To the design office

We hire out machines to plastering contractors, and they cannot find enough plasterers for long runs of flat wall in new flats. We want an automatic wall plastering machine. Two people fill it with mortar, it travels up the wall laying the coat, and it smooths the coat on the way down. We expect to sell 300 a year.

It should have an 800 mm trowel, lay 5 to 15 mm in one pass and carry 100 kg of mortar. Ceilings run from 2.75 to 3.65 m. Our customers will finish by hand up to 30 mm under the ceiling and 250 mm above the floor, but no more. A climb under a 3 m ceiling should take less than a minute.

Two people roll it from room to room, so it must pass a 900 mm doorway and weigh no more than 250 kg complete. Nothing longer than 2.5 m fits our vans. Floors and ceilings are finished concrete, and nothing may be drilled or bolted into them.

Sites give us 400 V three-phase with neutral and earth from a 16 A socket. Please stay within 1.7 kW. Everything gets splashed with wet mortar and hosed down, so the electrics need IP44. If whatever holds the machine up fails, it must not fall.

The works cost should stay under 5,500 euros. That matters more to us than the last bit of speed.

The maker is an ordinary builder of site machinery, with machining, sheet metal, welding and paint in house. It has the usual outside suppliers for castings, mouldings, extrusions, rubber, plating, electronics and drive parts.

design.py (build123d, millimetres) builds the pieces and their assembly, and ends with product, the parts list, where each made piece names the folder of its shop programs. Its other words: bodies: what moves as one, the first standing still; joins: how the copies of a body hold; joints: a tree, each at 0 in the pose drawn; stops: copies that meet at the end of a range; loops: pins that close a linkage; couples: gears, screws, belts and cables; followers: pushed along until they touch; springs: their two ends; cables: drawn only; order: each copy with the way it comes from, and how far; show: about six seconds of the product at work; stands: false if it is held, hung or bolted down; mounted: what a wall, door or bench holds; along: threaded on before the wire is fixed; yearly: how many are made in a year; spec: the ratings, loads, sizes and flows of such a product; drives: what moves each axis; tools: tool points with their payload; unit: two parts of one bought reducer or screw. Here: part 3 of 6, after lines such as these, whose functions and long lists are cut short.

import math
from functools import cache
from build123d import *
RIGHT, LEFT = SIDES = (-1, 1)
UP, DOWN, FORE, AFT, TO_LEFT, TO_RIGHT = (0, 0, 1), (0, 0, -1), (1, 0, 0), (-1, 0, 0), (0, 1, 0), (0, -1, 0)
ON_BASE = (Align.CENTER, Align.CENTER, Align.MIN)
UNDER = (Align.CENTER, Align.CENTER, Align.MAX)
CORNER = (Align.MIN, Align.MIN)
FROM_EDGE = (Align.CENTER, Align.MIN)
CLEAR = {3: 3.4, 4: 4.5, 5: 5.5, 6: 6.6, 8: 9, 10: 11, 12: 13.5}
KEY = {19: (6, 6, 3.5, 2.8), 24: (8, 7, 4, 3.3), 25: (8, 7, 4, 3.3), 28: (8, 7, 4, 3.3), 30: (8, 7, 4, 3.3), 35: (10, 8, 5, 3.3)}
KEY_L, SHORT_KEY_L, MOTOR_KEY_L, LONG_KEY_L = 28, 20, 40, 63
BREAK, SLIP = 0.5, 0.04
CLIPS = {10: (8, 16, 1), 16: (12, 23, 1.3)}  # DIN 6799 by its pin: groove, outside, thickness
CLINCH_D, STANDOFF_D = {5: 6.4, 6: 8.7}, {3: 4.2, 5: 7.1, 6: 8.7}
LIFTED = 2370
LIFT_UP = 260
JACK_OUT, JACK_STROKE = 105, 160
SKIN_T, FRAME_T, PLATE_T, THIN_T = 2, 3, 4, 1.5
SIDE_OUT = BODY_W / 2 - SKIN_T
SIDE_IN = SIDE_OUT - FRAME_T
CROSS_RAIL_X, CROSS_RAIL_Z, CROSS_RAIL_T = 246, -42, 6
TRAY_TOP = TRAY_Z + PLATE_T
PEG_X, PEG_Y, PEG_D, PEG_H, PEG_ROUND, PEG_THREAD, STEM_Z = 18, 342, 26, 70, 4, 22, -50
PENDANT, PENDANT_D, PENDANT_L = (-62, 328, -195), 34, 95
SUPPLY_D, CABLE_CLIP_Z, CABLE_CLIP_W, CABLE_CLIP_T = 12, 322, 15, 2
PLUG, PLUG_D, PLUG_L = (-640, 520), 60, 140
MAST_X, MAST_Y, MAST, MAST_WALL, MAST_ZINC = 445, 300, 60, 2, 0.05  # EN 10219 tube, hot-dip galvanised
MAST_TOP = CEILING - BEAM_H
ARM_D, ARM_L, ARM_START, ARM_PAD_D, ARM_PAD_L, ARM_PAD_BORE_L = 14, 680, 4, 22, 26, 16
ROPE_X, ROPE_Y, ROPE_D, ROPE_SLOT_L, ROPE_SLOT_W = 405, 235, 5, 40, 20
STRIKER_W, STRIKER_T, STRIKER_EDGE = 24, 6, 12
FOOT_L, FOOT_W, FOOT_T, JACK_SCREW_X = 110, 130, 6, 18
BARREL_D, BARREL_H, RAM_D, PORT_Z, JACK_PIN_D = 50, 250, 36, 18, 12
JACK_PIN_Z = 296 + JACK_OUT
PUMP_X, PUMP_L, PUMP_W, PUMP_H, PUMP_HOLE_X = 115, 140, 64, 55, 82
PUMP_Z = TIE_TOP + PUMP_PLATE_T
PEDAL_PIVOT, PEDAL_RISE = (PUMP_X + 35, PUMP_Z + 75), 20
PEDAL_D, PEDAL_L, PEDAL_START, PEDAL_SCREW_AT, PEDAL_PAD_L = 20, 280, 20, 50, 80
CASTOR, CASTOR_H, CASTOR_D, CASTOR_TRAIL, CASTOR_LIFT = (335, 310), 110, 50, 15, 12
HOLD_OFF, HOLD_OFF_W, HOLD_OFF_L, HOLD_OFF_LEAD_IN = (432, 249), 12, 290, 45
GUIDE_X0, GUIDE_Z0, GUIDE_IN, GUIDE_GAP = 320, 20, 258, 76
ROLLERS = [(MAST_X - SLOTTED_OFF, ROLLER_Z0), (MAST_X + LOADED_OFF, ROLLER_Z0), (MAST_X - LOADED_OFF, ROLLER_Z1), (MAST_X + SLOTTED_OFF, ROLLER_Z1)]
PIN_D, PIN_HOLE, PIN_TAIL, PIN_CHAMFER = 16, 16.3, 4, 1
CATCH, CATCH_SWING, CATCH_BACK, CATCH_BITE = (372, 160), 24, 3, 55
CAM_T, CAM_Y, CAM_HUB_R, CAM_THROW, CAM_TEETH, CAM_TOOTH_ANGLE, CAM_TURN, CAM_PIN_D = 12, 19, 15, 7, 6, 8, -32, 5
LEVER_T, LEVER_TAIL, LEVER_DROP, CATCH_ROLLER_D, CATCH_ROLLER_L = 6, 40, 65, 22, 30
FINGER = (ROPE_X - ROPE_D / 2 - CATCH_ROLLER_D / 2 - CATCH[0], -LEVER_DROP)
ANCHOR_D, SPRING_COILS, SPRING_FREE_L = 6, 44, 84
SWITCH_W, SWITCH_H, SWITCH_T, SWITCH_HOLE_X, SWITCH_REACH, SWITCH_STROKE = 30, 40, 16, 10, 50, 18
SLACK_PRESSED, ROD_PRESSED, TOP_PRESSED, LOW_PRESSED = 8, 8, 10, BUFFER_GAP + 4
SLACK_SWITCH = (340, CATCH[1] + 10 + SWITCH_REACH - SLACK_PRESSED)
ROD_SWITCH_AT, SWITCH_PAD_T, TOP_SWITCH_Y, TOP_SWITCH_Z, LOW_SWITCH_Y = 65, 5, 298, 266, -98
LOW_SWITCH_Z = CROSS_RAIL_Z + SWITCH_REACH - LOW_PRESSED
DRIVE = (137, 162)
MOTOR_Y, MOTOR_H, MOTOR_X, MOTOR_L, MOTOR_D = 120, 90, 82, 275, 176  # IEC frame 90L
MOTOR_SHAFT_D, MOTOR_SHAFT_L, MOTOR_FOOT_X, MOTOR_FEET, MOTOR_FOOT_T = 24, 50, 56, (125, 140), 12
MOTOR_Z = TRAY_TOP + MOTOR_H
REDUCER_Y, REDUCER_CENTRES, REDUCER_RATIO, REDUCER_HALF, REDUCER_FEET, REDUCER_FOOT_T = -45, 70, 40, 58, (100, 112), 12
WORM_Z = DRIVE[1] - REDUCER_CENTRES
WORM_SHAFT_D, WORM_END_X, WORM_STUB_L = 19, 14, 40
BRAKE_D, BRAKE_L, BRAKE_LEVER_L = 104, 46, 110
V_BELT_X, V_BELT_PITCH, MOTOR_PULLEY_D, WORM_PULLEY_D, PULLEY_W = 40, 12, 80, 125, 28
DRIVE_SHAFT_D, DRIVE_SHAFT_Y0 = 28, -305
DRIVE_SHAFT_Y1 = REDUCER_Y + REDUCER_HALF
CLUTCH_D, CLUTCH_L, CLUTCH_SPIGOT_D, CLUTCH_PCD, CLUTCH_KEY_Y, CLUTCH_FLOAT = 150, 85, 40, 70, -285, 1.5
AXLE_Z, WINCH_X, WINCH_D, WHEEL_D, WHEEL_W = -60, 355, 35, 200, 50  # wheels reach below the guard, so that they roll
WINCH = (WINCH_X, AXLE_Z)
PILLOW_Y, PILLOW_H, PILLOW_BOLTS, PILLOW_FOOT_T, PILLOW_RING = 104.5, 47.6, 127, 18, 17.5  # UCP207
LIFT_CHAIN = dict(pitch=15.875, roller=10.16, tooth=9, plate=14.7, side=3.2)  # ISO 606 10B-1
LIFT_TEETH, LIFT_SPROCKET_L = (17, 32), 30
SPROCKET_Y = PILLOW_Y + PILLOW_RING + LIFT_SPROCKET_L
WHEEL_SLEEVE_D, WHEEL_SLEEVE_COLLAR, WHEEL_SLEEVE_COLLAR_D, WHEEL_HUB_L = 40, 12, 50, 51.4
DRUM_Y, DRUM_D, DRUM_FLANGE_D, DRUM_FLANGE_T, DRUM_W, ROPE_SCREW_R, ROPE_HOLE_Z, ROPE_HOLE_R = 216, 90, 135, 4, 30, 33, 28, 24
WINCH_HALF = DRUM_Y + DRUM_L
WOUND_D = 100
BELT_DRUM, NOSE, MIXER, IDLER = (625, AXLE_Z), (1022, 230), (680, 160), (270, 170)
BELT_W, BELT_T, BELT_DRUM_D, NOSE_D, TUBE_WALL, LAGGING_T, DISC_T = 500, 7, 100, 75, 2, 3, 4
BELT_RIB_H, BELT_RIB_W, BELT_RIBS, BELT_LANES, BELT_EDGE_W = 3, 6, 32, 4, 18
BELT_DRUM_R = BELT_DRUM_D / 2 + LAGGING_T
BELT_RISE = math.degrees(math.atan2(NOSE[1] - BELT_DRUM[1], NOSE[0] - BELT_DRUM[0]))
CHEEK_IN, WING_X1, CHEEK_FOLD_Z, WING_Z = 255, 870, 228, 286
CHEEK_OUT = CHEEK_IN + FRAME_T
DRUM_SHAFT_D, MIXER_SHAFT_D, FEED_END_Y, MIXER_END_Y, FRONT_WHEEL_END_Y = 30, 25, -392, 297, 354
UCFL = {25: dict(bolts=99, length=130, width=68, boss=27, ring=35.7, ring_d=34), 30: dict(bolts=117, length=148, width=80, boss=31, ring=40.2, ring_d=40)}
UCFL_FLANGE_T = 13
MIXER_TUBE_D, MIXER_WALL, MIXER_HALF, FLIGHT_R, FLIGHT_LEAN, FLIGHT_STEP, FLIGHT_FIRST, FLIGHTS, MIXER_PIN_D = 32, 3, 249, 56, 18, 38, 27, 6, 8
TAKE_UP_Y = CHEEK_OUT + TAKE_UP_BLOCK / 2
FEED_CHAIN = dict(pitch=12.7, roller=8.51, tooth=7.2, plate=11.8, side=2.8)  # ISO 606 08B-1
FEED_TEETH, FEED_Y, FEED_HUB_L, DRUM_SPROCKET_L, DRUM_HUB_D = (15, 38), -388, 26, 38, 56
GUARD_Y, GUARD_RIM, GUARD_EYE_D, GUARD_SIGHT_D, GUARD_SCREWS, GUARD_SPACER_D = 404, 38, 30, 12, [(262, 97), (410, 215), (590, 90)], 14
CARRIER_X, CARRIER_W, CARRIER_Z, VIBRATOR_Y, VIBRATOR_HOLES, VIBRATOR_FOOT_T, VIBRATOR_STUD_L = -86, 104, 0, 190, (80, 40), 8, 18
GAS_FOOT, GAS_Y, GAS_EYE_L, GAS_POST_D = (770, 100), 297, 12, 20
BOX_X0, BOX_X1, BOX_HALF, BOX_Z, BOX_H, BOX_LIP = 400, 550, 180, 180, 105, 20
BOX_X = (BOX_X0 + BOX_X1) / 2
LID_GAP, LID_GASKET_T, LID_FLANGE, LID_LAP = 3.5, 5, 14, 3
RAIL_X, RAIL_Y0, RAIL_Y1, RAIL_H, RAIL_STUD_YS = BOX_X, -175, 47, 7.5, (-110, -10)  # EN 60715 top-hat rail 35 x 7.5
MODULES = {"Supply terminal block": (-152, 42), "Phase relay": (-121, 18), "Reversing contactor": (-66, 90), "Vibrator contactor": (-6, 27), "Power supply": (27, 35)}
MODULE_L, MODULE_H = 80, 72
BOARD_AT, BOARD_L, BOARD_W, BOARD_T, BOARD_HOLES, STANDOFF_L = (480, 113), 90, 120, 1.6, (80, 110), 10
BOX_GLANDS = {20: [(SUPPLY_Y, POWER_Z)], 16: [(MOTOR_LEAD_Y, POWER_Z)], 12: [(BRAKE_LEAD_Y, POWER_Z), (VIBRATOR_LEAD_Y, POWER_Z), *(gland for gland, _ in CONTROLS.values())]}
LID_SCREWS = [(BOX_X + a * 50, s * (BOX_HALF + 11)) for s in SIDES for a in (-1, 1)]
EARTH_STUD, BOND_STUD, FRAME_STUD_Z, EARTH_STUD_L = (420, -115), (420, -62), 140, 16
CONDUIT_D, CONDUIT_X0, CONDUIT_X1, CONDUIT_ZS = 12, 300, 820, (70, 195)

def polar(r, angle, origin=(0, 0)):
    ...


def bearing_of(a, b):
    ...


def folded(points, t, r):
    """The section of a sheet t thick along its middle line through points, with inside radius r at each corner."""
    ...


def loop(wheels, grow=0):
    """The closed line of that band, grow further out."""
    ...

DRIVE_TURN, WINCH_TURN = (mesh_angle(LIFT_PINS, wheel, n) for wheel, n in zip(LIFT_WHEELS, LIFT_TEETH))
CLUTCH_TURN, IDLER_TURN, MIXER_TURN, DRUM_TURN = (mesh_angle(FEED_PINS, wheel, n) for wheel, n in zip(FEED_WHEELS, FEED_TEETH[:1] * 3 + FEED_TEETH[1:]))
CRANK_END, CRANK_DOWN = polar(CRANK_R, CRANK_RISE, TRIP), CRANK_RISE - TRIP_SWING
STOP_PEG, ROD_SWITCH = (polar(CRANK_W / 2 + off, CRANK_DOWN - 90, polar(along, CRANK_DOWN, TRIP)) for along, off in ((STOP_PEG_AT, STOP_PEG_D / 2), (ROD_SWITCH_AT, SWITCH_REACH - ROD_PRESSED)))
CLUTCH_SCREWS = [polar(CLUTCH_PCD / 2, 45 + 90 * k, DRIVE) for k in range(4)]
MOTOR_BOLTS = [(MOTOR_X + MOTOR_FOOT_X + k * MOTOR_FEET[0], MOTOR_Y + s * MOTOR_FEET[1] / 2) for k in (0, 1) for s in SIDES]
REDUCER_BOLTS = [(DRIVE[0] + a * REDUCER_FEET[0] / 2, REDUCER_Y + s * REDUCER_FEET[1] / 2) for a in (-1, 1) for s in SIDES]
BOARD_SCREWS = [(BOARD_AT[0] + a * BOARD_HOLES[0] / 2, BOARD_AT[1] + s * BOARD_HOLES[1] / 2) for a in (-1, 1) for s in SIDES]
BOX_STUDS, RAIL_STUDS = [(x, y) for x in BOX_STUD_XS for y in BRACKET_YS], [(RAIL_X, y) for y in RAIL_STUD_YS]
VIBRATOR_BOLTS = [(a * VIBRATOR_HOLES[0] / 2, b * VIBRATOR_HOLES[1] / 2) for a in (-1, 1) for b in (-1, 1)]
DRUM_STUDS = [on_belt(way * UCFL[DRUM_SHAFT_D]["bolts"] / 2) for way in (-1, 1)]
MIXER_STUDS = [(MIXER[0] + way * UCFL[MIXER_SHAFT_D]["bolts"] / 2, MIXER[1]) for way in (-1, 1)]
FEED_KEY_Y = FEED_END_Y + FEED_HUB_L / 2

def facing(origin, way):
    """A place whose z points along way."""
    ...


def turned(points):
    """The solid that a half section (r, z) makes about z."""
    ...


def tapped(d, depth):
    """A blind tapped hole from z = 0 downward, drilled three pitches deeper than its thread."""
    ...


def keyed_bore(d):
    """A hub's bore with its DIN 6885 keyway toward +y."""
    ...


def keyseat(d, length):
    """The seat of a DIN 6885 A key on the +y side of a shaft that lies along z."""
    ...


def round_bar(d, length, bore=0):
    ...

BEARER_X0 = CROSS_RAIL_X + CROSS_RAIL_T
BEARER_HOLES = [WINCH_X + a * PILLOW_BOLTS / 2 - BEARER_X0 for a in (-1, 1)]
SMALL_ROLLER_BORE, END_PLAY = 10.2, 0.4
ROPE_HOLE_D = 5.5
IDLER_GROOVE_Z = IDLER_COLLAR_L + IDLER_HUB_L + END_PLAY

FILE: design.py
def make_hold_off_post():
    """The toe of a catch lever comes down behind it."""
    half = HOLD_OFF_W / 2
    rise = half * math.tan(math.radians(HOLD_OFF_LEAD_IN))
    with BuildPart() as post:
        with BuildSketch(Plane.XZ):
            Polygon((-half, 0), (half, 0), (half, HOLD_OFF_L + rise), (-half, HOLD_OFF_L - rise), align=None)
        extrude(amount=half, both=True)
    return post.part


def make_pedal_bar():
    return round_bar(PEDAL_D, PEDAL_L)


def make_pedal_pad():
    with BuildPart() as pad:
        with BuildSketch():
            RectangleRounded(PEDAL_PAD_L, 60, 12)
            with GridLocations(24, 36, 3, 2):
                Circle(5, mode=Mode.SUBTRACT)
        extrude(amount=FRAME_T)
    return pad.part


# ---------------------------------------------------------------- control box

BOX_L, LID_HALF = BOX_X1 - BOX_X0, BOX_HALF + BOX_LIP + 1


def make_control_box():
    """A channel that carries the rail, the board and the glands; its ends are welded in, and clinched studs close every hole in its floor."""
    rear, front, floor = BOX_X0 + THIN_T / 2, BOX_X1 - THIN_T / 2, THIN_T / 2
    with BuildPart() as box:
        extrude(Plane.XZ * folded([(rear, BOX_H), (rear, floor), (front, floor), (front, BOX_H)], THIN_T, THIN_T), BOX_HALF - THIN_T, both=True)
        with BuildSketch():
            with Locations(*BOX_STUDS, EARTH_STUD, BOND_STUD):
                Circle(3)
            with Locations(*RAIL_STUDS):
                Circle(2)
            with Locations(*BOARD_SCREWS):
                Circle(STANDOFF_D[3] / 2)
        extrude(amount=THIN_T, mode=Mode.SUBTRACT)
        with BuildSketch(Plane.YZ.offset(BOX_X0)):
            for d, holes in BOX_GLANDS.items():
                with Locations(*[(y, z - BOX_Z) for y, z in holes]):
                    Circle(d / 2 + 0.2)
        extrude(amount=THIN_T, mode=Mode.SUBTRACT)
    return box.part


def make_box_end():
    wall, top = BOX_HALF - THIN_T / 2, BOX_H - THIN_T / 2
    with BuildPart() as end:
        extrude(Plane.YZ * folded([(wall, 0), (wall, top), (LID_HALF, top)], THIN_T, THIN_T), BOX_L / 2, both=True)
        with Locations(*[(x - BOX_X, y, top) for x, y in LID_SCREWS if y > 0]):
            Cylinder(STANDOFF_D[5] / 2, THIN_T, mode=Mode.SUBTRACT)
    return end.part


def make_box_lid():
    """Its flanges keep it flat against the gasket."""
    side, top = BOX_L / 2 + LID_LAP + THIN_T / 2, THIN_T / 2
    with BuildPart() as lid:
        extrude(Plane.XZ * folded([(-side, THIN_T - LID_FLANGE), (-side, top), (side, top), (side, THIN_T - LID_FLANGE)], THIN_T, THIN_T), LID_HALF, both=True)
        with Locations(*[(x - BOX_X, y, top) for x, y in LID_SCREWS]):
            Cylinder(3, THIN_T, mode=Mode.SUBTRACT)
    return lid.part


def make_lid_gasket():
    """Drawn free: the lid presses it down to its standoffs."""
    with BuildPart() as gasket:
        with BuildSketch():
            RectangleRounded(BOX_L + 2 * LID_LAP - 1, 2 * LID_HALF, 4)
            RectangleRounded(BOX_L - 16, 2 * BOX_HALF - 10, 4, mode=Mode.SUBTRACT)
            with Locations(*[(x - BOX_X, y) for x, y in LID_SCREWS]):
                Circle(4, mode=Mode.SUBTRACT)
        extrude(amount=LID_GASKET_T)
    return gasket.part


def make_control_board():
    with BuildPart() as board:
        with BuildSketch():
            Rectangle(BOARD_L, BOARD_W)
            with GridLocations(*BOARD_HOLES, 2, 2):
                Circle(1.6, mode=Mode.SUBTRACT)
        extrude(amount=BOARD_T)
    return board.part


# ---------------------------------------------------------------- bought fasteners

FLATS = {4: 7, 5: 8, 6: 10, 8: 13, 10: 16, 12: 18, 16: 24}
NUT_H, LOCK_NUT_H, BOLT_HEAD_H = {4: 3.2, 5: 4.7, 6: 5.2, 8: 6.8, 10: 8.4, 12: 10.8, 16: 14.8}, {4: 5, 5: 6.2, 6: 7, 8: 9.2, 10: 11.4, 12: 14.4}, {6: 4, 8: 5.3, 10: 6.4, 12: 7.5}
BUTTON_HEAD = {3: (5.7, 1.65, 2), 4: (7.6, 2.2, 2.5), 5: (9.5, 2.75, 3), 6: (10.5, 3.3, 4), 8: (14, 4.4, 5)}
WASHER_D, WASHER_T = {6: 12, 8: 16, 10: 20, 12: 24}, {6: 1.6, 8: 1.6, 10: 2, 12: 2.5}
SHOULDER_SCREW = {10: (16, 7, 8, 13), 12: (18, 9, 10, 16)}  # ISO 7379: head, its height, thread, its length
SET_SCREW_L, SHOULDER_PLUS, STUD_L = 6, 0.2, 30


def hexagon(flats, height):
    with BuildPart() as part:
        with BuildSketch():
            RegularPolygon(flats / 2, 6, major_radius=False)
        extrude(amount=height)
    return part.part


def socket(flats, top):
    return Pos(0, 0, top - 0.6 * flats) * hexagon(flats, flats)


@cache
def button_screw(d, length):
    head, high, key = BUTTON_HEAD[d]
    with BuildPart() as screw:
        with BuildSketch(Plane.XZ):
            with BuildLine():
                Polyline((0.2 * head, high), (0, high), (0, -length), (d / 2, -length), (d / 2, 0), (head / 2, 0), (head / 2, 0.15 * high))
                RadiusArc((head / 2, 0.15 * high), (0.2 * head, high), -0.55 * head)
            make_face()
        revolve(axis=Axis.Z)
        add(socket(key, high), mode=Mode.SUBTRACT)
    return screw.part


@cache
def hex_bolt(d, length):
    with BuildPart() as bolt:
        add(hexagon(FLATS[d], BOLT_HEAD_H[d]))
        Cylinder(d / 2, length, align=UNDER)
    return bolt.part


@cache
def countersunk_screw(d, length):
    with BuildPart() as screw:
        add(turned([(0, 0), (1.12 * d, 0), (d / 2, -0.62 * d), (d / 2, -length), (0, -length)]))
        add(socket(BUTTON_HEAD[d][2], 0), mode=Mode.SUBTRACT)
    return screw.part


@cache
def set_screw(d, length):
    with BuildPart() as screw:
        Cylinder(d / 2, length, align=UNDER)
        add(socket(d / 2, 0), mode=Mode.SUBTRACT)
    return screw.part


@cache
def shoulder_screw(d, length):
    """Its shoulder seats on z = 0."""
    head, high, thread, thread_l = SHOULDER_SCREW[d]
    under = length + SHOULDER_PLUS
    with BuildPart() as screw:
        add(turned([(0, -thread_l), (thread / 2, -thread_l), (thread / 2, 0), (d / 2, 0), (d / 2, under), (head / 2, under), (head / 2, under + high), (0, under + high)]))
        add(socket(d / 2, under + high), mode=Mode.SUBTRACT)
    return screw.part


@cache
def nut(d, height=None, flats=None):
    with BuildPart() as part:
        add(hexagon(flats or FLATS[d], height or NUT_H[d]))
        Hole(d / 2)
    return part.part


@cache
def lock_nut(d):
    with BuildPart() as part:
        add(hexagon(FLATS[d], NUT_H[d]))
        Cylinder(0.47 * FLATS[d], LOCK_NUT_H[d], align=ON_BASE)
        Hole(d / 2)
    return part.part


@cache
def washer(d):
    return round_bar(WASHER_D[d], WASHER_T[d], {6: 6.4, 8: 8.4, 10: 10.5, 12: 13}[d])


@cache
def rod(d, length):
    return turned([(0, 0), (d / 2, 0), (d / 2, -length), (0, -length)])


ANCHOR_NECK_Z, LEVER_ANCHOR_L, FRAME_ANCHOR_L = 3.5, 16, 20


def anchor_pin(length):
    """DIN 1469, from the end whose neck keeps the spring's loop."""
    r, near, far = ANCHOR_D / 2, ANCHOR_NECK_Z - 0.8, ANCHOR_NECK_Z + 0.8
    return turned([(0, 0), (r, 0), (r, near), (r - 1, near), (r - 1, far), (r, far), (r, length), (0, length)])


@cache
def e_clip(d=PIN_D):
    """Open toward -x."""
    groove, outside, t = CLIPS[d]
    with BuildPart() as clip:
        add(round_bar(outside, t, groove))
        Box(groove, 0.85 * groove, t, align=(Align.MAX, Align.CENTER, Align.MIN), mode=Mode.SUBTRACT)
    return clip.part


@cache
def parallel_key(width, height, length):
    with BuildPart() as key:
        with BuildSketch():
            SlotOverall(length, width)
        extrude(amount=height)
    return key.part


@cache
def clinch_nut(d):
    body, high = {5: (8.7, 2), 6: (11, 4)}[d]
    return turned([(d / 2, -0.9), (CLINCH_D[d] / 2, -0.9), (CLINCH_D[d] / 2, 0), (body / 2, 0), (body / 2, high), (d / 2, high)])


@cache
def standoff(d, length):
    return round_bar(STANDOFF_D[d], length, d)


GLAND_SEAL_T, GLAND_SEAL_GAP = 1.5, 1.2
GLAND = {12: (15, 16.8, 22, 6.5), 16: (19, 21.3, 25, 10), 20: (24, 26, 29, SUPPLY_D + 0.2)}  # flats, dome, its height, cable


@cache
def gland(d):
    flats, dome, high, bore = GLAND[d]
    with BuildPart() as part:
        add(turned([(0, -8), (d / 2, -8), (d / 2, 5.5), (dome / 2, 5.5), (dome / 2, high - 6), (d / 2, high), (0, high)]))
        add(hexagon(flats, 3.5))
        Hole(bore / 2)
    return part.part


# ---------------------------------------------------------------- bought units, by their outsides

ROTOR_D, ROTOR_L, JOURNAL_D, TERMINAL_BOX, MOTOR_GLAND_Y, MOTOR_KEY_Z = 81, 130, 25, (90, 95, 48), 104, -25


def motor_stator():
    """IEC 90L with its fan under the cowl; z runs from the shaft's shoulder to the cowl"""
    r, cowl = MOTOR_D / 2, 195
    with BuildPart() as motor:
        add(turned([(0, 0), (40, 0), (r - 12, 10), (r - 10, 20), (r - 10, cowl), (r, cowl), (r, MOTOR_L - 18), (r - 18, MOTOR_L), (r - 24, MOTOR_L), (r - 24, MOTOR_L - 3), (0, MOTOR_L - 3)]))
        with BuildSketch(Plane.XY.offset(22)):
            with PolarLocations(r - 6, 24):
                Rectangle(11, 3)
        extrude(amount=cowl - 22)
        with BuildSketch(Plane.XY.offset(MOTOR_FOOT_X - 16)):
            for s in SIDES:
                with Locations((s * (MOTOR_FEET[1] / 2 - 9), -MOTOR_H)):
                    Rectangle(52, MOTOR_FOOT_T, align=FROM_EDGE)
                with Locations((s * (MOTOR_FEET[1] / 2 - 26), -MOTOR_H)):
                    Rectangle(14, 34, align=FROM_EDGE)
        extrude(amount=MOTOR_FEET[0] + 32)
        with Locations((0, r - 12, 30)):
            Box(TERMINAL_BOX[0], TERMINAL_BOX[2], TERMINAL_BOX[1], align=(Align.CENTER, Align.MIN, Align.MIN))
        with Locations((0, MOTOR_GLAND_Y + 4, 30 + TERMINAL_BOX[1])):
            Cylinder(11, 22, align=ON_BASE)
        with Locations(*[facing((y - MOTOR_Y, -MOTOR_H, x - MOTOR_X), TO_LEFT) for x, y in MOTOR_BOLTS]):
            Cylinder(5, MOTOR_FOOT_T, align=ON_BASE, mode=Mode.SUBTRACT)
        Cylinder(JOURNAL_D / 2 + 0.1, MOTOR_L - 30, align=ON_BASE, mode=Mode.SUBTRACT)
        with Locations((0, 0, 45)):
            Cylinder(ROTOR_D / 2 + 0.4, ROTOR_L + 10, align=ON_BASE, mode=Mode.SUBTRACT)
    return motor.part


def motor_rotor():
    stub, journal, core = MOTOR_SHAFT_D / 2, JOURNAL_D / 2, ROTOR_D / 2
    with BuildPart() as rotor:
        add(turned([(0, -MOTOR_SHAFT_L), (stub, -MOTOR_SHAFT_L), (stub, 0), (journal, 0), (journal, 50), (core, 50), (core, 50 + ROTOR_L), (journal, 50 + ROTOR_L), (journal, MOTOR_L - 35), (0, MOTOR_L - 35)]))
        with Locations((0, 0, MOTOR_KEY_Z)):
            add(keyseat(MOTOR_SHAFT_D, MOTOR_KEY_L), mode=Mode.SUBTRACT)
    return rotor.part


WORM_D, WORM_CASE_L, WORM_ROOM_W, HOLLOW_SHAFT_D, WORM_KEY_Z = 32, 158, 56, 45, 21


def reducer_case():
    """About the hollow shaft; the worm lies under it along x, with the brake and its release lever on its far end"""
    foot, worm, case = TRAY_TOP - DRIVE[1], (0, -REDUCER_CENTRES, 0), REDUCER_CENTRES + 8
    with BuildPart() as housing:
        Cylinder(case, 76)
        fillet(housing.edges().filter_by(GeomType.CIRCLE), 12)
        Cylinder(36, 2 * REDUCER_HALF - 4)
        with Locations(facing(worm, FORE)):
            Cylinder(36, WORM_CASE_L)
        with Locations(facing((WORM_CASE_L / 2, -REDUCER_CENTRES, 0), FORE)):
            Cylinder(BRAKE_D / 2, BRAKE_L, align=ON_BASE)
        with Locations(facing((WORM_CASE_L / 2 + BRAKE_L / 2, -REDUCER_CENTRES, 0), TO_LEFT)):
            Cylinder(5, BRAKE_LEVER_L, align=ON_BASE)
        with Locations((0, foot, 0)):
            Box(REDUCER_FEET[0] + 30, REDUCER_FOOT_T, REDUCER_FEET[1] + 28, align=(Align.CENTER, Align.MIN, Align.CENTER))
            Box(REDUCER_FEET[0] + 10, -foot - REDUCER_CENTRES, 56, align=(Align.CENTER, Align.MIN, Align.CENTER))
        with Locations(*[facing((x - DRIVE[0], foot, y - REDUCER_Y), TO_LEFT) for x, y in REDUCER_BOLTS]):
            Cylinder(CLEAR[10] / 2, REDUCER_FOOT_T, align=ON_BASE, mode=Mode.SUBTRACT)
        Cylinder(case - 8, WORM_ROOM_W, mode=Mode.SUBTRACT)
        Cylinder(HOLLOW_SHAFT_D / 2 + 0.1, 2 * REDUCER_HALF, mode=Mode.SUBTRACT)
        with Locations(facing(worm, FORE)):
            Cylinder(WORM_D / 2 + 10, WORM_CASE_L - 60, mode=Mode.SUBTRACT)
            with Locations((0, 0, -10)):
                Cylinder(JOURNAL_D / 2 + 0.1, WORM_CASE_L, mode=Mode.SUBTRACT)
    return housing.part


def reducer_worm():
    stub, journal, worm, middle = WORM_SHAFT_D / 2, JOURNAL_D / 2, WORM_D / 2, DRIVE[0] - WORM_END_X
    with BuildPart() as shaft:
        add(turned([(0, 0), (stub, 0), (stub, WORM_STUB_L), (journal, WORM_STUB_L), (journal, middle - 35), (worm, middle - 35), (worm, middle + 35), (journal, middle + 35), (journal, middle + 68), (0, middle + 68)]))
        with Locations((0, 0, WORM_KEY_Z)):
            add(keyseat(WORM_SHAFT_D, KEY_L), mode=Mode.SUBTRACT)
    return shaft.part


def reducer_wheel():
    with BuildPart() as wheel:
        Cylinder(HOLLOW_SHAFT_D / 2, 2 * REDUCER_HALF)
        Cylinder(REDUCER_CENTRES - WORM_D / 2 - 0.5, 28)
        Cylinder(27, WORM_ROOM_W - 0.1)
        extrude(keyed_bore(DRIVE_SHAFT_D), REDUCER_HALF, both=True, mode=Mode.SUBTRACT)
    return wheel.part


CLUTCH_DISC_D, CLUTCH_FACE_Z, CLUTCH_SHAFT_D, CLUTCH_SCREW_Z = 120, -52, 25, -CLUTCH_L - 6

def clutch_housing():
    """From the face that is screwed to the side plate"""
    r, room, hub, out, spigot = CLUTCH_D / 2, CLUTCH_DISC_D / 2 + 1, HOLLOW_SHAFT_D / 2 + 0.1, CLUTCH_SHAFT_D / 2 + 0.1, CLUTCH_SPIGOT_D / 2
    near, far = CLUTCH_FACE_Z + 11, CLUTCH_FACE_Z - 13
    with BuildPart() as housing:
        add(turned([(out, FRAME_T), (spigot, FRAME_T), (spigot, 0), (50, 0), (50, -26), (r, -32), (r, 10 - CLUTCH_L), (r - 10, -CLUTCH_L), (hub, -CLUTCH_L), (hub, far), (room, far), (room, near), (out, near)]))
        with Locations(*[(x - DRIVE[0], z - DRIVE[1], 0) for x, z in CLUTCH_SCREWS]):
            add(tapped(8, 20), mode=Mode.SUBTRACT)
    return housing.part


def clutch_rotor():
    hub, disc = HOLLOW_SHAFT_D / 2, CLUTCH_DISC_D / 2
    with BuildPart() as rotor:
        add(turned([(0, CLUTCH_SCREW_Z - 6), (hub, CLUTCH_SCREW_Z - 6), (hub, CLUTCH_FACE_Z - 12), (disc, CLUTCH_FACE_Z - 12), (disc, CLUTCH_FACE_Z), (0, CLUTCH_FACE_Z)]))
        extrude(keyed_bore(DRIVE_SHAFT_D), 2 * CLUTCH_L, both=True, mode=Mode.SUBTRACT)
        with Locations(facing((0, 0, CLUTCH_SCREW_Z), FORE)):
            Cylinder(3, hub, align=ON_BASE, mode=Mode.SUBTRACT)
    return rotor.part


def clutch_armature():
    shaft, disc, end, face, recess = CLUTCH_SHAFT_D / 2, CLUTCH_DISC_D / 2, -FEED_END_Y - SIDE_IN, CLUTCH_FACE_Z + 0.3, DRIVE_SHAFT_D / 2 + 2
    with BuildPart() as armature:
        add(turned([(0, face + 4), (recess, face + 4), (recess, face), (disc, face), (disc, face + 10), (shaft, face + 10), (shaft, end), (0, end)]))
        with Locations((0, 0, -FEED_KEY_Y - SIDE_IN)):
            add(keyseat(CLUTCH_SHAFT_D, SHORT_KEY_L), mode=Mode.SUBTRACT)
    return armature.part


V_BELT_W, V_BELT_IN, V_BELT_OUT, PULLEY_SCREW_Z = 8.5, 5, 3, 21  # SPZ; a belt is drawn square, at its datum width
SLIP_HUB, WORM_HUB = (60, 24), (45, 14)
V_WHEELS = [(MOTOR_Y, MOTOR_Z, MOTOR_PULLEY_D / 2), (REDUCER_Y, WORM_Z, WORM_PULLEY_D / 2)]


def pulley(d, bore, hub_d, hub_l):
    """About the middle of its two grooves, with the hub toward +z"""
    rim, floor, side, hub = d / 2 + V_BELT_OUT, d / 2 - V_BELT_IN, PULLEY_W / 2, hub_d / 2
    grooves = [(r, a * V_BELT_PITCH / 2 + z) for a in (-1, 1) for r, z in ((rim, -5), (floor, -V_BELT_W / 2), (floor, V_BELT_W / 2), (rim, 5))]
    with BuildPart() as part:
        add(turned([(0, -side), (rim, -side), *grooves, (rim, side), (hub, side), (hub, side + hub_l), (0, side + hub_l)]))
        extrude(keyed_bore(bore), d, both=True, mode=Mode.SUBTRACT)
        with Locations(facing((0, 0, PULLEY_SCREW_Z), FORE)):
            Cylinder(3, hub, align=ON_BASE, mode=Mode.SUBTRACT)
    return part.part


def band(wheels, inside, outside):
    with BuildSketch() as sketch:
        add(Face(loop(wheels, outside)))
        add(Face(loop(wheels, inside)), mode=Mode.SUBTRACT)
    return sketch.sketch


def belt(wheels, inside, outside, width):
    with BuildPart() as part:
        extrude(band(wheels, inside, outside), width / 2, both=True)
    return part.part


def feed_belt():
    """Cross ribs keep the mortar from sliding back; skirts and scraper ride on its edges and on the ribs along it."""
    wheels, floor, lanes = [(*BELT_DRUM, BELT_DRUM_R), (*NOSE, NOSE_D / 2)], BELT_T - BELT_RIB_H, BELT_W - 2 * BELT_EDGE_W + BELT_RIB_W
    path = loop(wheels, floor)
    with BuildPart() as part:
        add(belt(wheels, 0, BELT_T, BELT_W))
        with BuildSketch() as pockets:
            add(band(wheels, floor, BELT_T + 1))
            with Locations(*[Location(path @ f, bearing_of((0, 0), tuple(path % f))) for f in ((k + 0.5) / BELT_RIBS for k in range(BELT_RIBS))]):
                Rectangle(BELT_RIB_W, 2 * BELT_T, mode=Mode.SUBTRACT)
        for k in range(BELT_LANES):
            extrude(Pos(0, 0, lanes * ((k + 0.5) / BELT_LANES - 0.5)) * pockets.sketch, (lanes / BELT_LANES - BELT_RIB_W) / 2, both=True, mode=Mode.SUBTRACT)
    return part.part


def roller_chain(chain, wheels, pins):
    """The link plates of each side are drawn as one band"""
    inner = chain["tooth"] / 2 + 0.3
    with BuildPart() as part:
        for z in (inner, -inner - chain["side"]):
            extrude(Pos(0, 0, z) * band(wheels, -chain["plate"] / 2, chain["plate"] / 2), chain["side"], dir=UP)
        with Locations(*pins):
            Cylinder(chain["roller"] / 2, 2 * inner)
    return part.part


SPROCKET_SCREW_Z = -14


@cache
def sprocket(pitch, roller, tooth, teeth, bore, hub_d, z0, z1, keyed=True):
    """ISO 606 teeth about z = 0, with a roller seat on +x and the hub from z0 to z1."""
    radius, seat, step = pitch / 2 / math.sin(math.pi / teeth), roller / 2 + 0.2, 360 / teeth
    outline = []
    for k in range(teeth):
        here, there, ahead = polar(radius, k * step), polar(radius, (k + 1) * step), 90 + (k + 0.5) * step
        rise, fall = ([polar(pitch - seat, start + way * a, centre) for a in (0, 16, 32)] for start, way, centre in ((ahead + 180, 1, there), (ahead, -1, here)))
        root = polar(seat, ahead - step + 180, here), polar(radius - seat, k * step), rise[0]
        outline += [Edge.make_three_point_arc(*root), Edge.make_three_point_arc(*rise), Edge.make_line(rise[2], fall[2]), Edge.make_three_point_arc(*fall[::-1])]
    with BuildPart() as wheel:
        extrude(Pos(0, 0, -tooth / 2) * Face(Wire(outline)), tooth, dir=UP)
        with Locations((0, 0, z0)):
            Cylinder(hub_d / 2, z1 - z0, align=ON_BASE)
        if keyed:
            extrude(keyed_bore(bore), z1 - z0, both=True, mode=Mode.SUBTRACT)
            with Locations(facing((0, 0, SPROCKET_SCREW_Z), FORE)):
                Cylinder(3, hub_d / 2, align=ON_BASE, mode=Mode.SUBTRACT)
        else:
            Hole(bore / 2)
    return wheel.part


LIFT_HUBS, FEED_HUBS = (52, 55), (42, DRUM_HUB_D)


def lift_sprocket(n, bore):
    face = LIFT_CHAIN["tooth"] / 2
    return sprocket(LIFT_CHAIN["pitch"], LIFT_CHAIN["roller"], LIFT_CHAIN["tooth"], LIFT_TEETH[n], bore, LIFT_HUBS[n], face - LIFT_SPROCKET_L, face)


def feed_sprocket(n, bore, length, face=FEED_Y - FEED_END_Y, keyed=True):
    return sprocket(FEED_CHAIN["pitch"], FEED_CHAIN["roller"], FEED_CHAIN["tooth"], FEED_TEETH[n], bore, FEED_HUBS[n], face - length, face, keyed)


IDLER_CLIP_Y = -SIDE_OUT - IDLER_GROOVE_Z
PILLOW_RING_D, PILLOW_RING_L, RING_SCREW = 47, 42.9, 4.5


@cache
def pillow_block():
    """UCP207, with its foot toward +y."""
    with BuildPart() as block:
        Cylinder(46, 30)
        with Locations((0, PILLOW_H, 0)):
            Box(PILLOW_BOLTS + 40, PILLOW_FOOT_T, 48, align=(Align.CENTER, Align.MAX, Align.CENTER))
        with BuildSketch():
            Polygon((-46, 0), (46, 0), (49, PILLOW_H), (-49, PILLOW_H), align=None)
        extrude(amount=9, both=True)
        with Locations(*[facing((a * PILLOW_BOLTS / 2, PILLOW_H, 0), TO_RIGHT) for a in (-1, 1)]):
            Cylinder(8.5, PILLOW_FOOT_T, align=ON_BASE, mode=Mode.SUBTRACT)
        Hole(PILLOW_RING_D / 2 + 0.1)
    return block.part


@cache
def insert_ring(d, bore, z0, z1, screw_z):
    """The inner ring of a housed bearing, with the thread of its set screw."""
    with BuildPart() as part:
        with Locations((0, 0, z0)):
            add(round_bar(d, z1 - z0, bore))
        with Locations(facing((0, 0, screw_z), FORE)):
            Cylinder(3, d / 2, align=ON_BASE, mode=Mode.SUBTRACT)
    return part.part


PILLOW_SCREW_Z = PILLOW_RING - PILLOW_RING_L + RING_SCREW


def pillow_ring():
    return insert_ring(PILLOW_RING_D, WINCH_D, PILLOW_RING - PILLOW_RING_L, PILLOW_RING, PILLOW_SCREW_Z)


@cache
def flange_block(bore):
    size = UCFL[bore]
    ear = (size["length"] - size["bolts"]) / 2
    with BuildPart() as block:
        with BuildSketch():
            for a in (-1, 1):
                add(Face(loop([(0, 0, size["width"] / 2), (a * size["bolts"] / 2, 0, ear)])))
            with Locations(*[(a * size["bolts"] / 2, 0) for a in (-1, 1)]):
                Circle(8, mode=Mode.SUBTRACT)
        extrude(amount=UCFL_FLANGE_T)
        Cylinder(size["width"] / 2 - 1, size["boss"], align=ON_BASE)
        Hole(size["ring_d"] / 2 + 0.1)
    return block.part


def flange_ring(bore):
    return insert_ring(UCFL[bore]["ring_d"], bore, 2, UCFL[bore]["ring"], UCFL[bore]["ring"] - RING_SCREW)


NOSE_RING_D, V_RING_D = 28.6, 33


def v_ring():
    """Drawn free: it is stretched onto the shaft, and its lip is pressed back by the cheek."""
    bore, r, length = MIXER_SHAFT_D / 2 - 0.6, V_RING_D / 2, CHEEK_IN - MIXER_HALF + 0.8
    return turned([(bore, 0), (r, 0), (r, 3), (bore + 1.5, 3), (r, length - 1.5), (r, length), (bore, 3.6)])


RIM_D, FRONT_HUB_L = 130, 55


@cache
def tyre():
    with BuildPart() as part:
        Cylinder(WHEEL_D / 2, WHEEL_W)
        fillet(part.edges().filter_by(GeomType.CIRCLE), 14)
        Hole(RIM_D / 2)
    return part.part


@cache
def wheel_centre(bore, length):
    """With a plain bearing for a shaft of that size."""
    hub, rim = bore / 2 + 8, RIM_D / 2
    half = [(bore / 2 + 0.1, length / 2), (hub, length / 2), (hub, 6), (rim - 10, 6), (rim - 4, WHEEL_W / 2 - 3), (rim, WHEEL_W / 2 - 3)]
    return turned(half + [(r, -z) for r, z in half[::-1]])


ROPE_TAIL_Z = ROPE_HOLE_Z - (ROPE_HOLE_D - ROPE_D) / 2


@cache
def wound_rope():
    """The turns that lie on a drum at this height, with the tail in its hole."""
    turns = int(DRUM_W // ROPE_D)
    with BuildPart() as rope:
        with BuildSketch(Plane.XZ):
            with Locations((DRUM_D / 2, DRUM_FLANGE_T)):
                Rectangle((WOUND_D - DRUM_D) / 2 + 1, DRUM_W, align=CORNER)
            with Locations(*[(WOUND_D / 2, DRUM_FLANGE_T + (k + 0.5) * ROPE_D) for k in range(turns)]):
                Circle(ROPE_D / 2 - 0.1)
        revolve(axis=Axis.Z)
        with Locations(facing((0, -ROPE_HOLE_R - 1, ROPE_TAIL_Z), TO_RIGHT)):
            Cylinder(ROPE_D / 2, DRUM_D / 2 - ROPE_HOLE_R, align=ON_BASE)
    return rope.part


TERMINAL_THREAD, TERMINAL_L = 45, 90


def rope_terminal():
    return turned([(0, 0), (4, 0), (4, -TERMINAL_THREAD), (4.5, -TERMINAL_THREAD), (4.5, 3 - TERMINAL_L), (3.5, -TERMINAL_L), (0, -TERMINAL_L)])


GAS_TUBE_D, GAS_TUBE_L, GAS_ROD_D, GAS_NECK = 19, 190, 8, 20


def gas_eye(way):
    with BuildPart() as eye:
        Cylinder(9, GAS_EYE_L - END_PLAY)
        with Locations(facing((0, 0, 0), way)):
            Cylinder(5, GAS_NECK, align=ON_BASE)
        Hole(SMALL_ROLLER_BORE / 2)
    return eye.part


@cache
def gas_rod():
    with BuildPart() as part:
        add(gas_eye(FORE))
        with Locations(facing((GAS_NECK, 0, 0), FORE)):
            Cylinder(GAS_ROD_D / 2, GAS_TUBE_L - 10, align=ON_BASE)
    return part.part


@cache
def gas_cylinder():
    with BuildPart() as part:
        add(gas_eye(AFT))
        with Locations(facing((-GAS_NECK, 0, 0), AFT)):
            Cylinder(GAS_TUBE_D / 2, GAS_TUBE_L, align=ON_BASE)
            with Locations((0, 0, 10)):
                Cylinder(GAS_ROD_D / 2 + 0.05, GAS_TUBE_L, align=ON_BASE, mode=Mode.SUBTRACT)
    return part.part


VIBRATOR_D, VIBRATOR_L = 62, 130
VIBRATOR_H = VIBRATOR_FOOT_T + VIBRATOR_D / 2 + 2


@cache
def vibrator():
    with BuildPart() as part:
        with Locations(facing((0, 0, VIBRATOR_H), TO_LEFT)):
            Cylinder(VIBRATOR_D / 2, VIBRATOR_L)
        fillet(part.edges().filter_by(GeomType.CIRCLE), 8)
        Box(VIBRATOR_HOLES[0] + 18, VIBRATOR_HOLES[1] + 20, VIBRATOR_FOOT_T, align=ON_BASE)
        Box(36, VIBRATOR_HOLES[1] + 20, VIBRATOR_H, align=ON_BASE)
        with Locations(*VIBRATOR_BOLTS):
            Cylinder(CLEAR[6] / 2, VIBRATOR_FOOT_T, align=ON_BASE, mode=Mode.SUBTRACT)
    return part.part


SWITCH_TAIL, PLUNGER_D, PLUNGER_L, SOCKET_L, SENSOR_PLUG_L = 18, 8, 38, 8, 30


@cache
def limit_switch():
    """About its screw holes, with the plunger toward +y and a keyed M12 x 1 socket opposite."""
    floor = SWITCH_REACH - SWITCH_STROKE - PLUNGER_L
    with BuildPart() as switch:
        with BuildSketch():
            with Locations((0, -SWITCH_TAIL)):
                RectangleRounded(SWITCH_W, SWITCH_H, 3, align=FROM_EDGE)
            with Locations(*[(a * SWITCH_HOLE_X, 0) for a in (-1, 1)]):
                Circle(CLEAR[4] / 2, mode=Mode.SUBTRACT)
        extrude(amount=SWITCH_T)
        with Locations(facing((0, -SWITCH_TAIL, SWITCH_T / 2), TO_RIGHT)):
            Cylinder(6, SOCKET_L, align=ON_BASE)
        with Locations(facing((0, floor, SWITCH_T / 2), TO_LEFT)):
            Cylinder(PLUNGER_D / 2 + 2, PLUNGER_L - 4, align=ON_BASE)
            Cylinder(PLUNGER_D / 2 + 0.05, PLUNGER_L, align=ON_BASE, mode=Mode.SUBTRACT)
    return switch.part


@cache
def sensor_plug():
    """IEC 61076-2-101, from the mouth of its coupling nut to its cable."""
    return turned([(6, 0), (7.25, 0), (7.25, 12), (5.5, 13), (4, SENSOR_PLUG_L), (0, SENSOR_PLUG_L), (0, SOCKET_L + 1), (6, SOCKET_L + 1)])


RING_NUT_H = 5


@cache
def push_button(head_d, head_h):
    """22 mm, M22 x 1.5; the panel's face is z = 0."""
    head = head_d / 2
    return turned([(0, -45), (10, -45), (10, -14), (11, -14), (11, 0), (14.5, 0), (14.5, 5), (11, 5), (11, head_h - 6), (head - 0.1, head_h - 5.9), (head, head_h - 3), (head - 3, head_h), (0, head_h)])


def pendant():
    """Hangs from z = 0, with a button for the belt and one for the vibrators."""
    r = PENDANT_D / 2
    with BuildPart() as part:
        add(turned([(0, 0), (5, 0), (7, -16), (r, -34), (r, 12 - PENDANT_L), (r - 7, -PENDANT_L), (0, -PENDANT_L)]))
        with Locations(*[facing((0, 0, z), AFT) for z in (-48, -70)]):
            Cylinder(6, r + 2, align=ON_BASE)
    return part.part


RAIL_W, RAIL_T = 35, 1


def din_rail():
    with BuildPart() as rail:
        with BuildSketch(Plane.XZ.offset(-RAIL_Y1)):
            half = [(13.5, 0), (13.5, RAIL_H - RAIL_T), (RAIL_W / 2, RAIL_H - RAIL_T), (RAIL_W / 2, RAIL_H), (13.5 - RAIL_T, RAIL_H), (13.5 - RAIL_T, RAIL_T)]
            Polygon(*half, *[(-x, z) for x, z in half[::-1]], align=None)
        extrude(amount=RAIL_Y1 - RAIL_Y0)
        with Locations(*[(0, y, RAIL_T) for y in RAIL_STUD_YS]):
            Hole(2.6)
    return rail.part


def module(name):
    """Clips on the rail, whose top is z = 0."""
    with BuildPart() as part:
        with BuildSketch(Plane.XZ):
            half = [(RAIL_W / 2, 0), (RAIL_W / 2, -RAIL_T), (RAIL_W / 2 - 0.6, -RAIL_T), (RAIL_W / 2 + 0.6, -4), (MODULE_L / 2, -4), (MODULE_L / 2, 44), (22.5, 46), (22.5, MODULE_H)]
            Polygon(*half, *[(-x, z) for x, z in half[::-1]], align=None)
        extrude(amount=MODULES[name][1] / 2 - 0.3, both=True)
    return part.part


RAM_HEAD_H, RAM_FOOT_Z, JACK_THREAD, JACK_PORT_L, JACK_KNOB_L = 30, 30, 15, 44, 50


@cache
def jack_barrel():
    """Single-acting, with a return spring; its port, with a check valve, points to +y, and the valve's release knob away from it"""
    with BuildPart() as barrel:
        Cylinder(BARREL_D / 2, BARREL_H, align=ON_BASE)
        chamfer(barrel.edges().sort_by(Axis.Z)[-1], 3)
        with Locations(facing((0, 0, PORT_Z - FOOT_T), TO_LEFT)):
            Cylinder(7, JACK_PORT_L, align=ON_BASE)
        with Locations(facing((0, 0, PORT_Z - FOOT_T), TO_RIGHT)):
            Cylinder(9, JACK_KNOB_L, align=ON_BASE)
        with Locations((0, 0, RAM_FOOT_Z)):
            Cylinder(RAM_D / 2 + 0.05, BARREL_H, align=ON_BASE, mode=Mode.SUBTRACT)
        with Locations(*[facing((a * JACK_SCREW_X, 0, 0), DOWN) for a in (-1, 1)]):
            add(tapped(6, JACK_THREAD), mode=Mode.SUBTRACT)
    return barrel.part


@cache
def jack_ram():
    """Its flat head, at z = 0, carries the mast's cross pin"""
    with BuildPart() as ram:
        Cylinder(BARREL_D / 2, RAM_HEAD_H, align=UNDER)
        chamfer(ram.edges().filter_by(GeomType.CIRCLE), 3)
        Cylinder(RAM_D / 2, JACK_PIN_Z - JACK_PIN_D / 2 - JACK_OUT - FOOT_T - RAM_FOOT_Z, align=UNDER)
    return ram.part


CASTOR_W, CASTOR_STEM_D, CASTOR_BODY_L, CASTOR_STUD_L = 20, 12, 50, 22


@cache
def castor_housing():
    """Holds the spring; its stud stands on z = 0"""
    stem = CASTOR_STEM_D / 2 + 0.05
    return turned([(0, CASTOR_STUD_L), (6, CASTOR_STUD_L), (6, 0), (16, 0), (16, -CASTOR_BODY_L), (stem, -CASTOR_BODY_L), (stem, -6), (0, -6)])


@cache
def castor_fork():
    """About its stem, with z = 0 on the floor, pressed home"""
    crown, axle = CASTOR_H - CASTOR_BODY_L, (-CASTOR_TRAIL, CASTOR_D / 2)
    with BuildPart() as fork:
        with BuildSketch(Plane.XZ):
            Polygon((axle[0] - 9, axle[1] - 7), (axle[0] + 7, axle[1] - 7), (16, crown), (-22, crown), align=None)
        extrude(amount=CASTOR_W / 2 + 2.7, both=True)
        Box(2 * CASTOR_D, CASTOR_W + 0.4, crown - 4, align=ON_BASE, mode=Mode.SUBTRACT)
        with Locations(facing((axle[0], 0, axle[1]), TO_LEFT)):
            Cylinder(4, CASTOR_W + 2)
        with Locations((0, 0, crown)):
            Cylinder(CASTOR_STEM_D / 2, CASTOR_BODY_L - 8, align=ON_BASE)
    return fork.part


PUMP_FOOT_T, PUMP_PORT, PUMP_PORT_L, ROCKER_D, ROCKER_L = 8, (45, 14, 30), 30, 32, 65
PUMP_TANK_X, PUMP_TANK = 30, (80, 90, 45)


def pump_body():
    """With its tank, check valve and release knob"""
    x, z = PEDAL_PIVOT[0] - PUMP_X, PEDAL_PIVOT[1] - PUMP_Z
    with BuildPart() as pump:
        Box(PUMP_L, PUMP_W, PUMP_H, align=ON_BASE)
        fillet(pump.edges().filter_by(Axis.X).group_by(Axis.Z)[-1], 8)
        Box(2 * PUMP_HOLE_X + 24, 40, PUMP_FOOT_T, align=ON_BASE)
        with Locations((PUMP_TANK_X, -PUMP_W / 2, 0)):
            Box(*PUMP_TANK, align=(Align.CENTER, Align.MAX, Align.MIN))
        with Locations((x - 50, 0, 0)):
            Cylinder(9, z - ROCKER_D / 2, align=ON_BASE)
        with BuildSketch(*[Plane.XZ.offset(y) for y in (ROCKER_D / 2 + 0.2, -ROCKER_D / 2 - 7.2)]):
            SlotCenterPoint((x, z - 15), (x, z), 28)
            with Locations((x, z)):
                Circle(6.05, mode=Mode.SUBTRACT)
        extrude(amount=7)
        with Locations(facing((-40, 0, 28), TO_RIGHT)):
            Cylinder(14, PUMP_W / 2 + 18, align=ON_BASE)
        with Locations(facing(PUMP_PORT, FORE), facing(PUMP_PORT, TO_LEFT)):
            Cylinder(7, PUMP_PORT_L, align=ON_BASE)
        with Locations(*[(a * PUMP_HOLE_X, 0) for a in (-1, 1)]):
            Cylinder(CLEAR[8] / 2, PUMP_FOOT_T, align=ON_BASE, mode=Mode.SUBTRACT)
    return pump.part


def pump_rocker():
    """About its pivot, with the socket for the pedal along +x"""
    with BuildPart() as rocker:
        Cylinder(ROCKER_D / 2, ROCKER_D)
        Cylinder(6, ROCKER_D + 14)
        Box(ROCKER_L, ROCKER_D, ROCKER_D, align=(Align.MIN, Align.CENTER, Align.CENTER))
        with Locations(facing((PEDAL_START, 0, 0), FORE)):
            Cylinder(PEDAL_D / 2 + 0.02, ROCKER_L, align=ON_BASE, mode=Mode.SUBTRACT)
        with Locations(facing((PEDAL_SCREW_AT, 0, 0), TO_LEFT)):
            Cylinder(3, ROCKER_D, align=ON_BASE, mode=Mode.SUBTRACT)
    return rocker.part


def ferrule():
    """Stretched over the end of a wall arm."""
    with BuildPart() as pad:
        Cylinder(ARM_PAD_D / 2, ARM_PAD_L, align=ON_BASE)
        fillet(pad.edges().sort_by(Axis.Z)[-1], 3)
        Cylinder(ARM_D / 2 - 0.3, ARM_PAD_BORE_L, align=ON_BASE, mode=Mode.SUBTRACT)
    return pad.part


def conduit_bush():
    """Its ribs are squeezed in the tube, whose end is z = 0; they are drawn smooth"""
    bore, shank, cap = 3.2, CONDUIT_D / 2 - THIN_T + 0.02, CONDUIT_D / 2 - 0.25
    return turned([(bore, -6), (shank - 0.4, -6), (shank, -5), (shank, 0), (cap, 0), (cap, 1), (cap - 0.5, 1.5), (bore, 1.5)])


def blanking_plug():
    """Shows the clutch shaft through its eye. Its barb snaps in behind the sheet, whose face is z = 0."""
    skirt, cap, back, eye = GUARD_EYE_D / 2 - 0.1, GUARD_EYE_D / 2 + 2, -THIN_T - 0.2, GUARD_SIGHT_D / 2
    return turned([(eye, 0.5), (skirt - 1.2, 0.5), (skirt - 1.2, -6), (skirt - 0.4, -6), (skirt + 0.6, back), (skirt, back), (skirt, 0), (cap, 0), (cap - 1, 1.5), (eye, 1.5)])


CABLE_CLIP_Y = (PEG_D + SUPPLY_D) / 2 + 2 * CABLE_CLIP_T


def cable_clip():
    """One rubber-lined eye grips the peg, and one across it the cable; its screw is left out"""
    with BuildPart() as clip:
        Cylinder(PEG_D / 2 + CABLE_CLIP_T, CABLE_CLIP_W)
        with Locations((0, CABLE_CLIP_Y / 2, 0)):
            Box(10, CABLE_CLIP_Y, 8)
        with Locations(facing((0, CABLE_CLIP_Y, 0), FORE)):
            Cylinder(SUPPLY_D / 2 + CABLE_CLIP_T, CABLE_CLIP_W)
            Cylinder(SUPPLY_D / 2, CABLE_CLIP_W, mode=Mode.SUBTRACT)
        Cylinder(PEG_D / 2, CABLE_CLIP_W, mode=Mode.SUBTRACT)
    return clip.part


BUFFER_STUD_L, REST_STUD_L = 13, 6


@cache
def buffer(d, high, stud, stud_l):
    return turned([(0, -stud_l), (stud / 2, -stud_l), (stud / 2, 0), (d / 2, 0), (d / 2, high - 1), (d / 2 - 1, high), (0, high)])


def mains_plug():
    """IEC 60309, from its cable gland to the mouth of its shroud."""
    r = PLUG_D / 2
    return turned([(0, 0), (13, 0), (16, 22), (r - 4, 45), (r, 90), (r, PLUG_L - 37), (r - 2, PLUG_L - 37), (r - 2, PLUG_L), (r - 4.5, PLUG_L), (r - 4.5, PLUG_L - 37), (0, PLUG_L - 37)])


def floor_case(size, knobs):
    """A case with its knobs (x, diameter, height) on the lid"""
    with BuildPart() as case:
        Box(*size, align=ON_BASE)
        fillet(case.edges().filter_by(Axis.Z), 10)
        for x, d, high in knobs:
            with Locations((x, 0, size[2])):
                Cylinder(d / 2, high, align=ON_BASE)
    return case.part


# ---------------------------------------------------------------- places


def at(x, y, z, way=UP, turn=0):
    """A place on the carriage whose z points along way, turned about it."""
    return facing((x, y, z + LIFTED), way) * Rot(0, 0, turn)


def on_floor(x, y, z, way=UP, turn=0):
    return at(x, y, z - LIFTED, way, turn)


def across(point, y=0, turn=0):
    """A place at a point of the side view, whose own x and y are those of that view."""
    return at(point[0], y, point[1], TO_RIGHT, turn)


def outward(point, side, y, turn=0):
    """A place y from the middle whose z points away from it; on both sides its own y points the same way."""
    return at(point[0], side * y, point[1], (0, side, 0), turn if side == RIGHT else 180 - turn)


def inward(point, side, y, turn=0):
    return outward(point, -side, -y, turn)


def handed(x, side):
    """A plate across the machine that is drawn for the left, at x."""
    return at(x, 0, 0, FORE) if side == LEFT else at(x, 0, 0, AFT, 180)


def key_seat(shaft, d, z):
    return shaft * Location(Plane((0, d / 2 - KEY[d][2], z), UP, TO_LEFT))


def hub_screw(hub, bore, z):
    """A set screw whose tip bears on the shaft."""
    return hub * facing(((bore - SLIP) / 2 + SET_SCREW_L, 0, z), FORE)


def raised(z):
    return Pos(0, 0, z)


def behind(screw, grip):
    """Where the nut of a screw sits."""
    return screw * facing((0, 0, -grip), DOWN)


CARRIAGE = at(0, 0, 0)
MOTOR, WORM = at(MOTOR_X, MOTOR_Y, MOTOR_Z, FORE), at(WORM_END_X, REDUCER_Y, WORM_Z, FORE)
MOTOR_PULLEY, WORM_PULLEY = at(V_BELT_X, MOTOR_Y, MOTOR_Z, FORE), at(V_BELT_X, REDUCER_Y, WORM_Z, AFT, 180)
DRIVE_SHAFT, WINCH_SHAFT = across(DRIVE, 0, DRIVE_TURN), across(WINCH, 0, WINCH_TURN)
CLUTCH_SHAFT, MIXER_SHAFT, DRUM_SHAFT = across(DRIVE, 0, CLUTCH_TURN), across(MIXER, 0, MIXER_TURN), across(BELT_DRUM, 0, DRUM_TURN)
ROPE_DRUMS = [outward(WINCH, s, DRUM_Y, WINCH_TURN) for s in SIDES]
PILLOW_RINGS = [outward(WINCH, s, PILLOW_Y) for s in SIDES]
DRUM_BEARINGS, MIXER_BEARINGS = [outward(BELT_DRUM, s, CHEEK_OUT, BELT_RISE) for s in SIDES], [outward(MIXER, s, CHEEK_OUT) for s in SIDES]
BEARING_STUDS = [outward(p, s, CHEEK_OUT) for points in (MIXER_STUDS, DRUM_STUDS) for s in SIDES for p in points]
PILLOW_SEATS = [at(BEARER_X0 + x, s * PILLOW_Y, AXLE_Z + PILLOW_H - PILLOW_FOOT_T, DOWN) for s in SIDES for x in BEARER_HOLES]
REAR_WHEEL_Y, FRONT_WHEEL_Y = (SPROCKET_Y + WHEEL_SLEEVE_COLLAR + DRUM_Y) / 2, FRONT_WHEEL_END_Y - (FRONT_HUB_L + 1) / 2
SHAFT_ENDS = [outward(DRIVE, LEFT, DRIVE_SHAFT_Y1), *(outward(WINCH, s, WINCH_HALF) for s in SIDES), outward(BELT_DRUM, LEFT, FRONT_WHEEL_END_Y)]
# Each half of the screw carries the mortar outward
FLIGHT_PLACES = [MIXER_SHAFT * Pos(0, 0, -s * (FLIGHT_FIRST + k * FLIGHT_STEP)) * Rot(0, 0, 180 * k) * Rot(0, -s * FLIGHT_LEAN, 0) for s in SIDES for k in range(FLIGHTS)]
TAKE_UPS = [across(NOSE, s * TAKE_UP_Y, BELT_RISE) * facing((0, 0, 0), AFT) for s in SIDES]
FINGER_AT, TAIL_AT = (CATCH[0] + FINGER[0], CATCH[1] + FINGER[1]), (CATCH[0] - LEVER_TAIL, CATCH[1])
CAMS, CAM_PIN_L = [across(CATCH, s * (MAST_Y + a * CAM_Y), CAM_TURN) for s in SIDES for a in (-1, 1)], 2 * CAM_HUB_R
ROLLER_SEATS = [(s, roller) for s in SIDES for roller in ROLLERS]
SWITCHES = [
    *(inward(SLACK_SWITCH, s, GUIDE_IN, 180) for s in SIDES),
    inward(ROD_SWITCH, LEFT, SIDE_IN - SWITCH_PAD_T, CRANK_DOWN),
    at(GUIDE_X0 - PLATE_T, TOP_SWITCH_Y, TOP_SWITCH_Z, AFT, 180),
    at(CROSS_RAIL_X - SWITCH_PAD_T, LOW_SWITCH_Y, LOW_SWITCH_Z, AFT),
]
# Those of the ropes are pressed; those for rods, top and bottom are free
PLUNGERS_IN = (SLACK_PRESSED, SLACK_PRESSED, 0, 0, 0)
PLUNGERS = [place * facing((0, SWITCH_REACH - pressed, SWITCH_T / 2), TO_LEFT) for place, pressed in zip(SWITCHES, PLUNGERS_IN)]
SENSOR_PLUGS = [place * facing((0, -SWITCH_TAIL, SWITCH_T / 2), TO_RIGHT) for place in SWITCHES]
# The striker is set so that the carriage runs out before the lift's stop
STRIKER_TIP, STRIKER_Z = LIFTED + LIFT_UP + TOP_SWITCH_Z + SWITCH_REACH - TOP_PRESSED, MAST_TOP + STRIKER_T
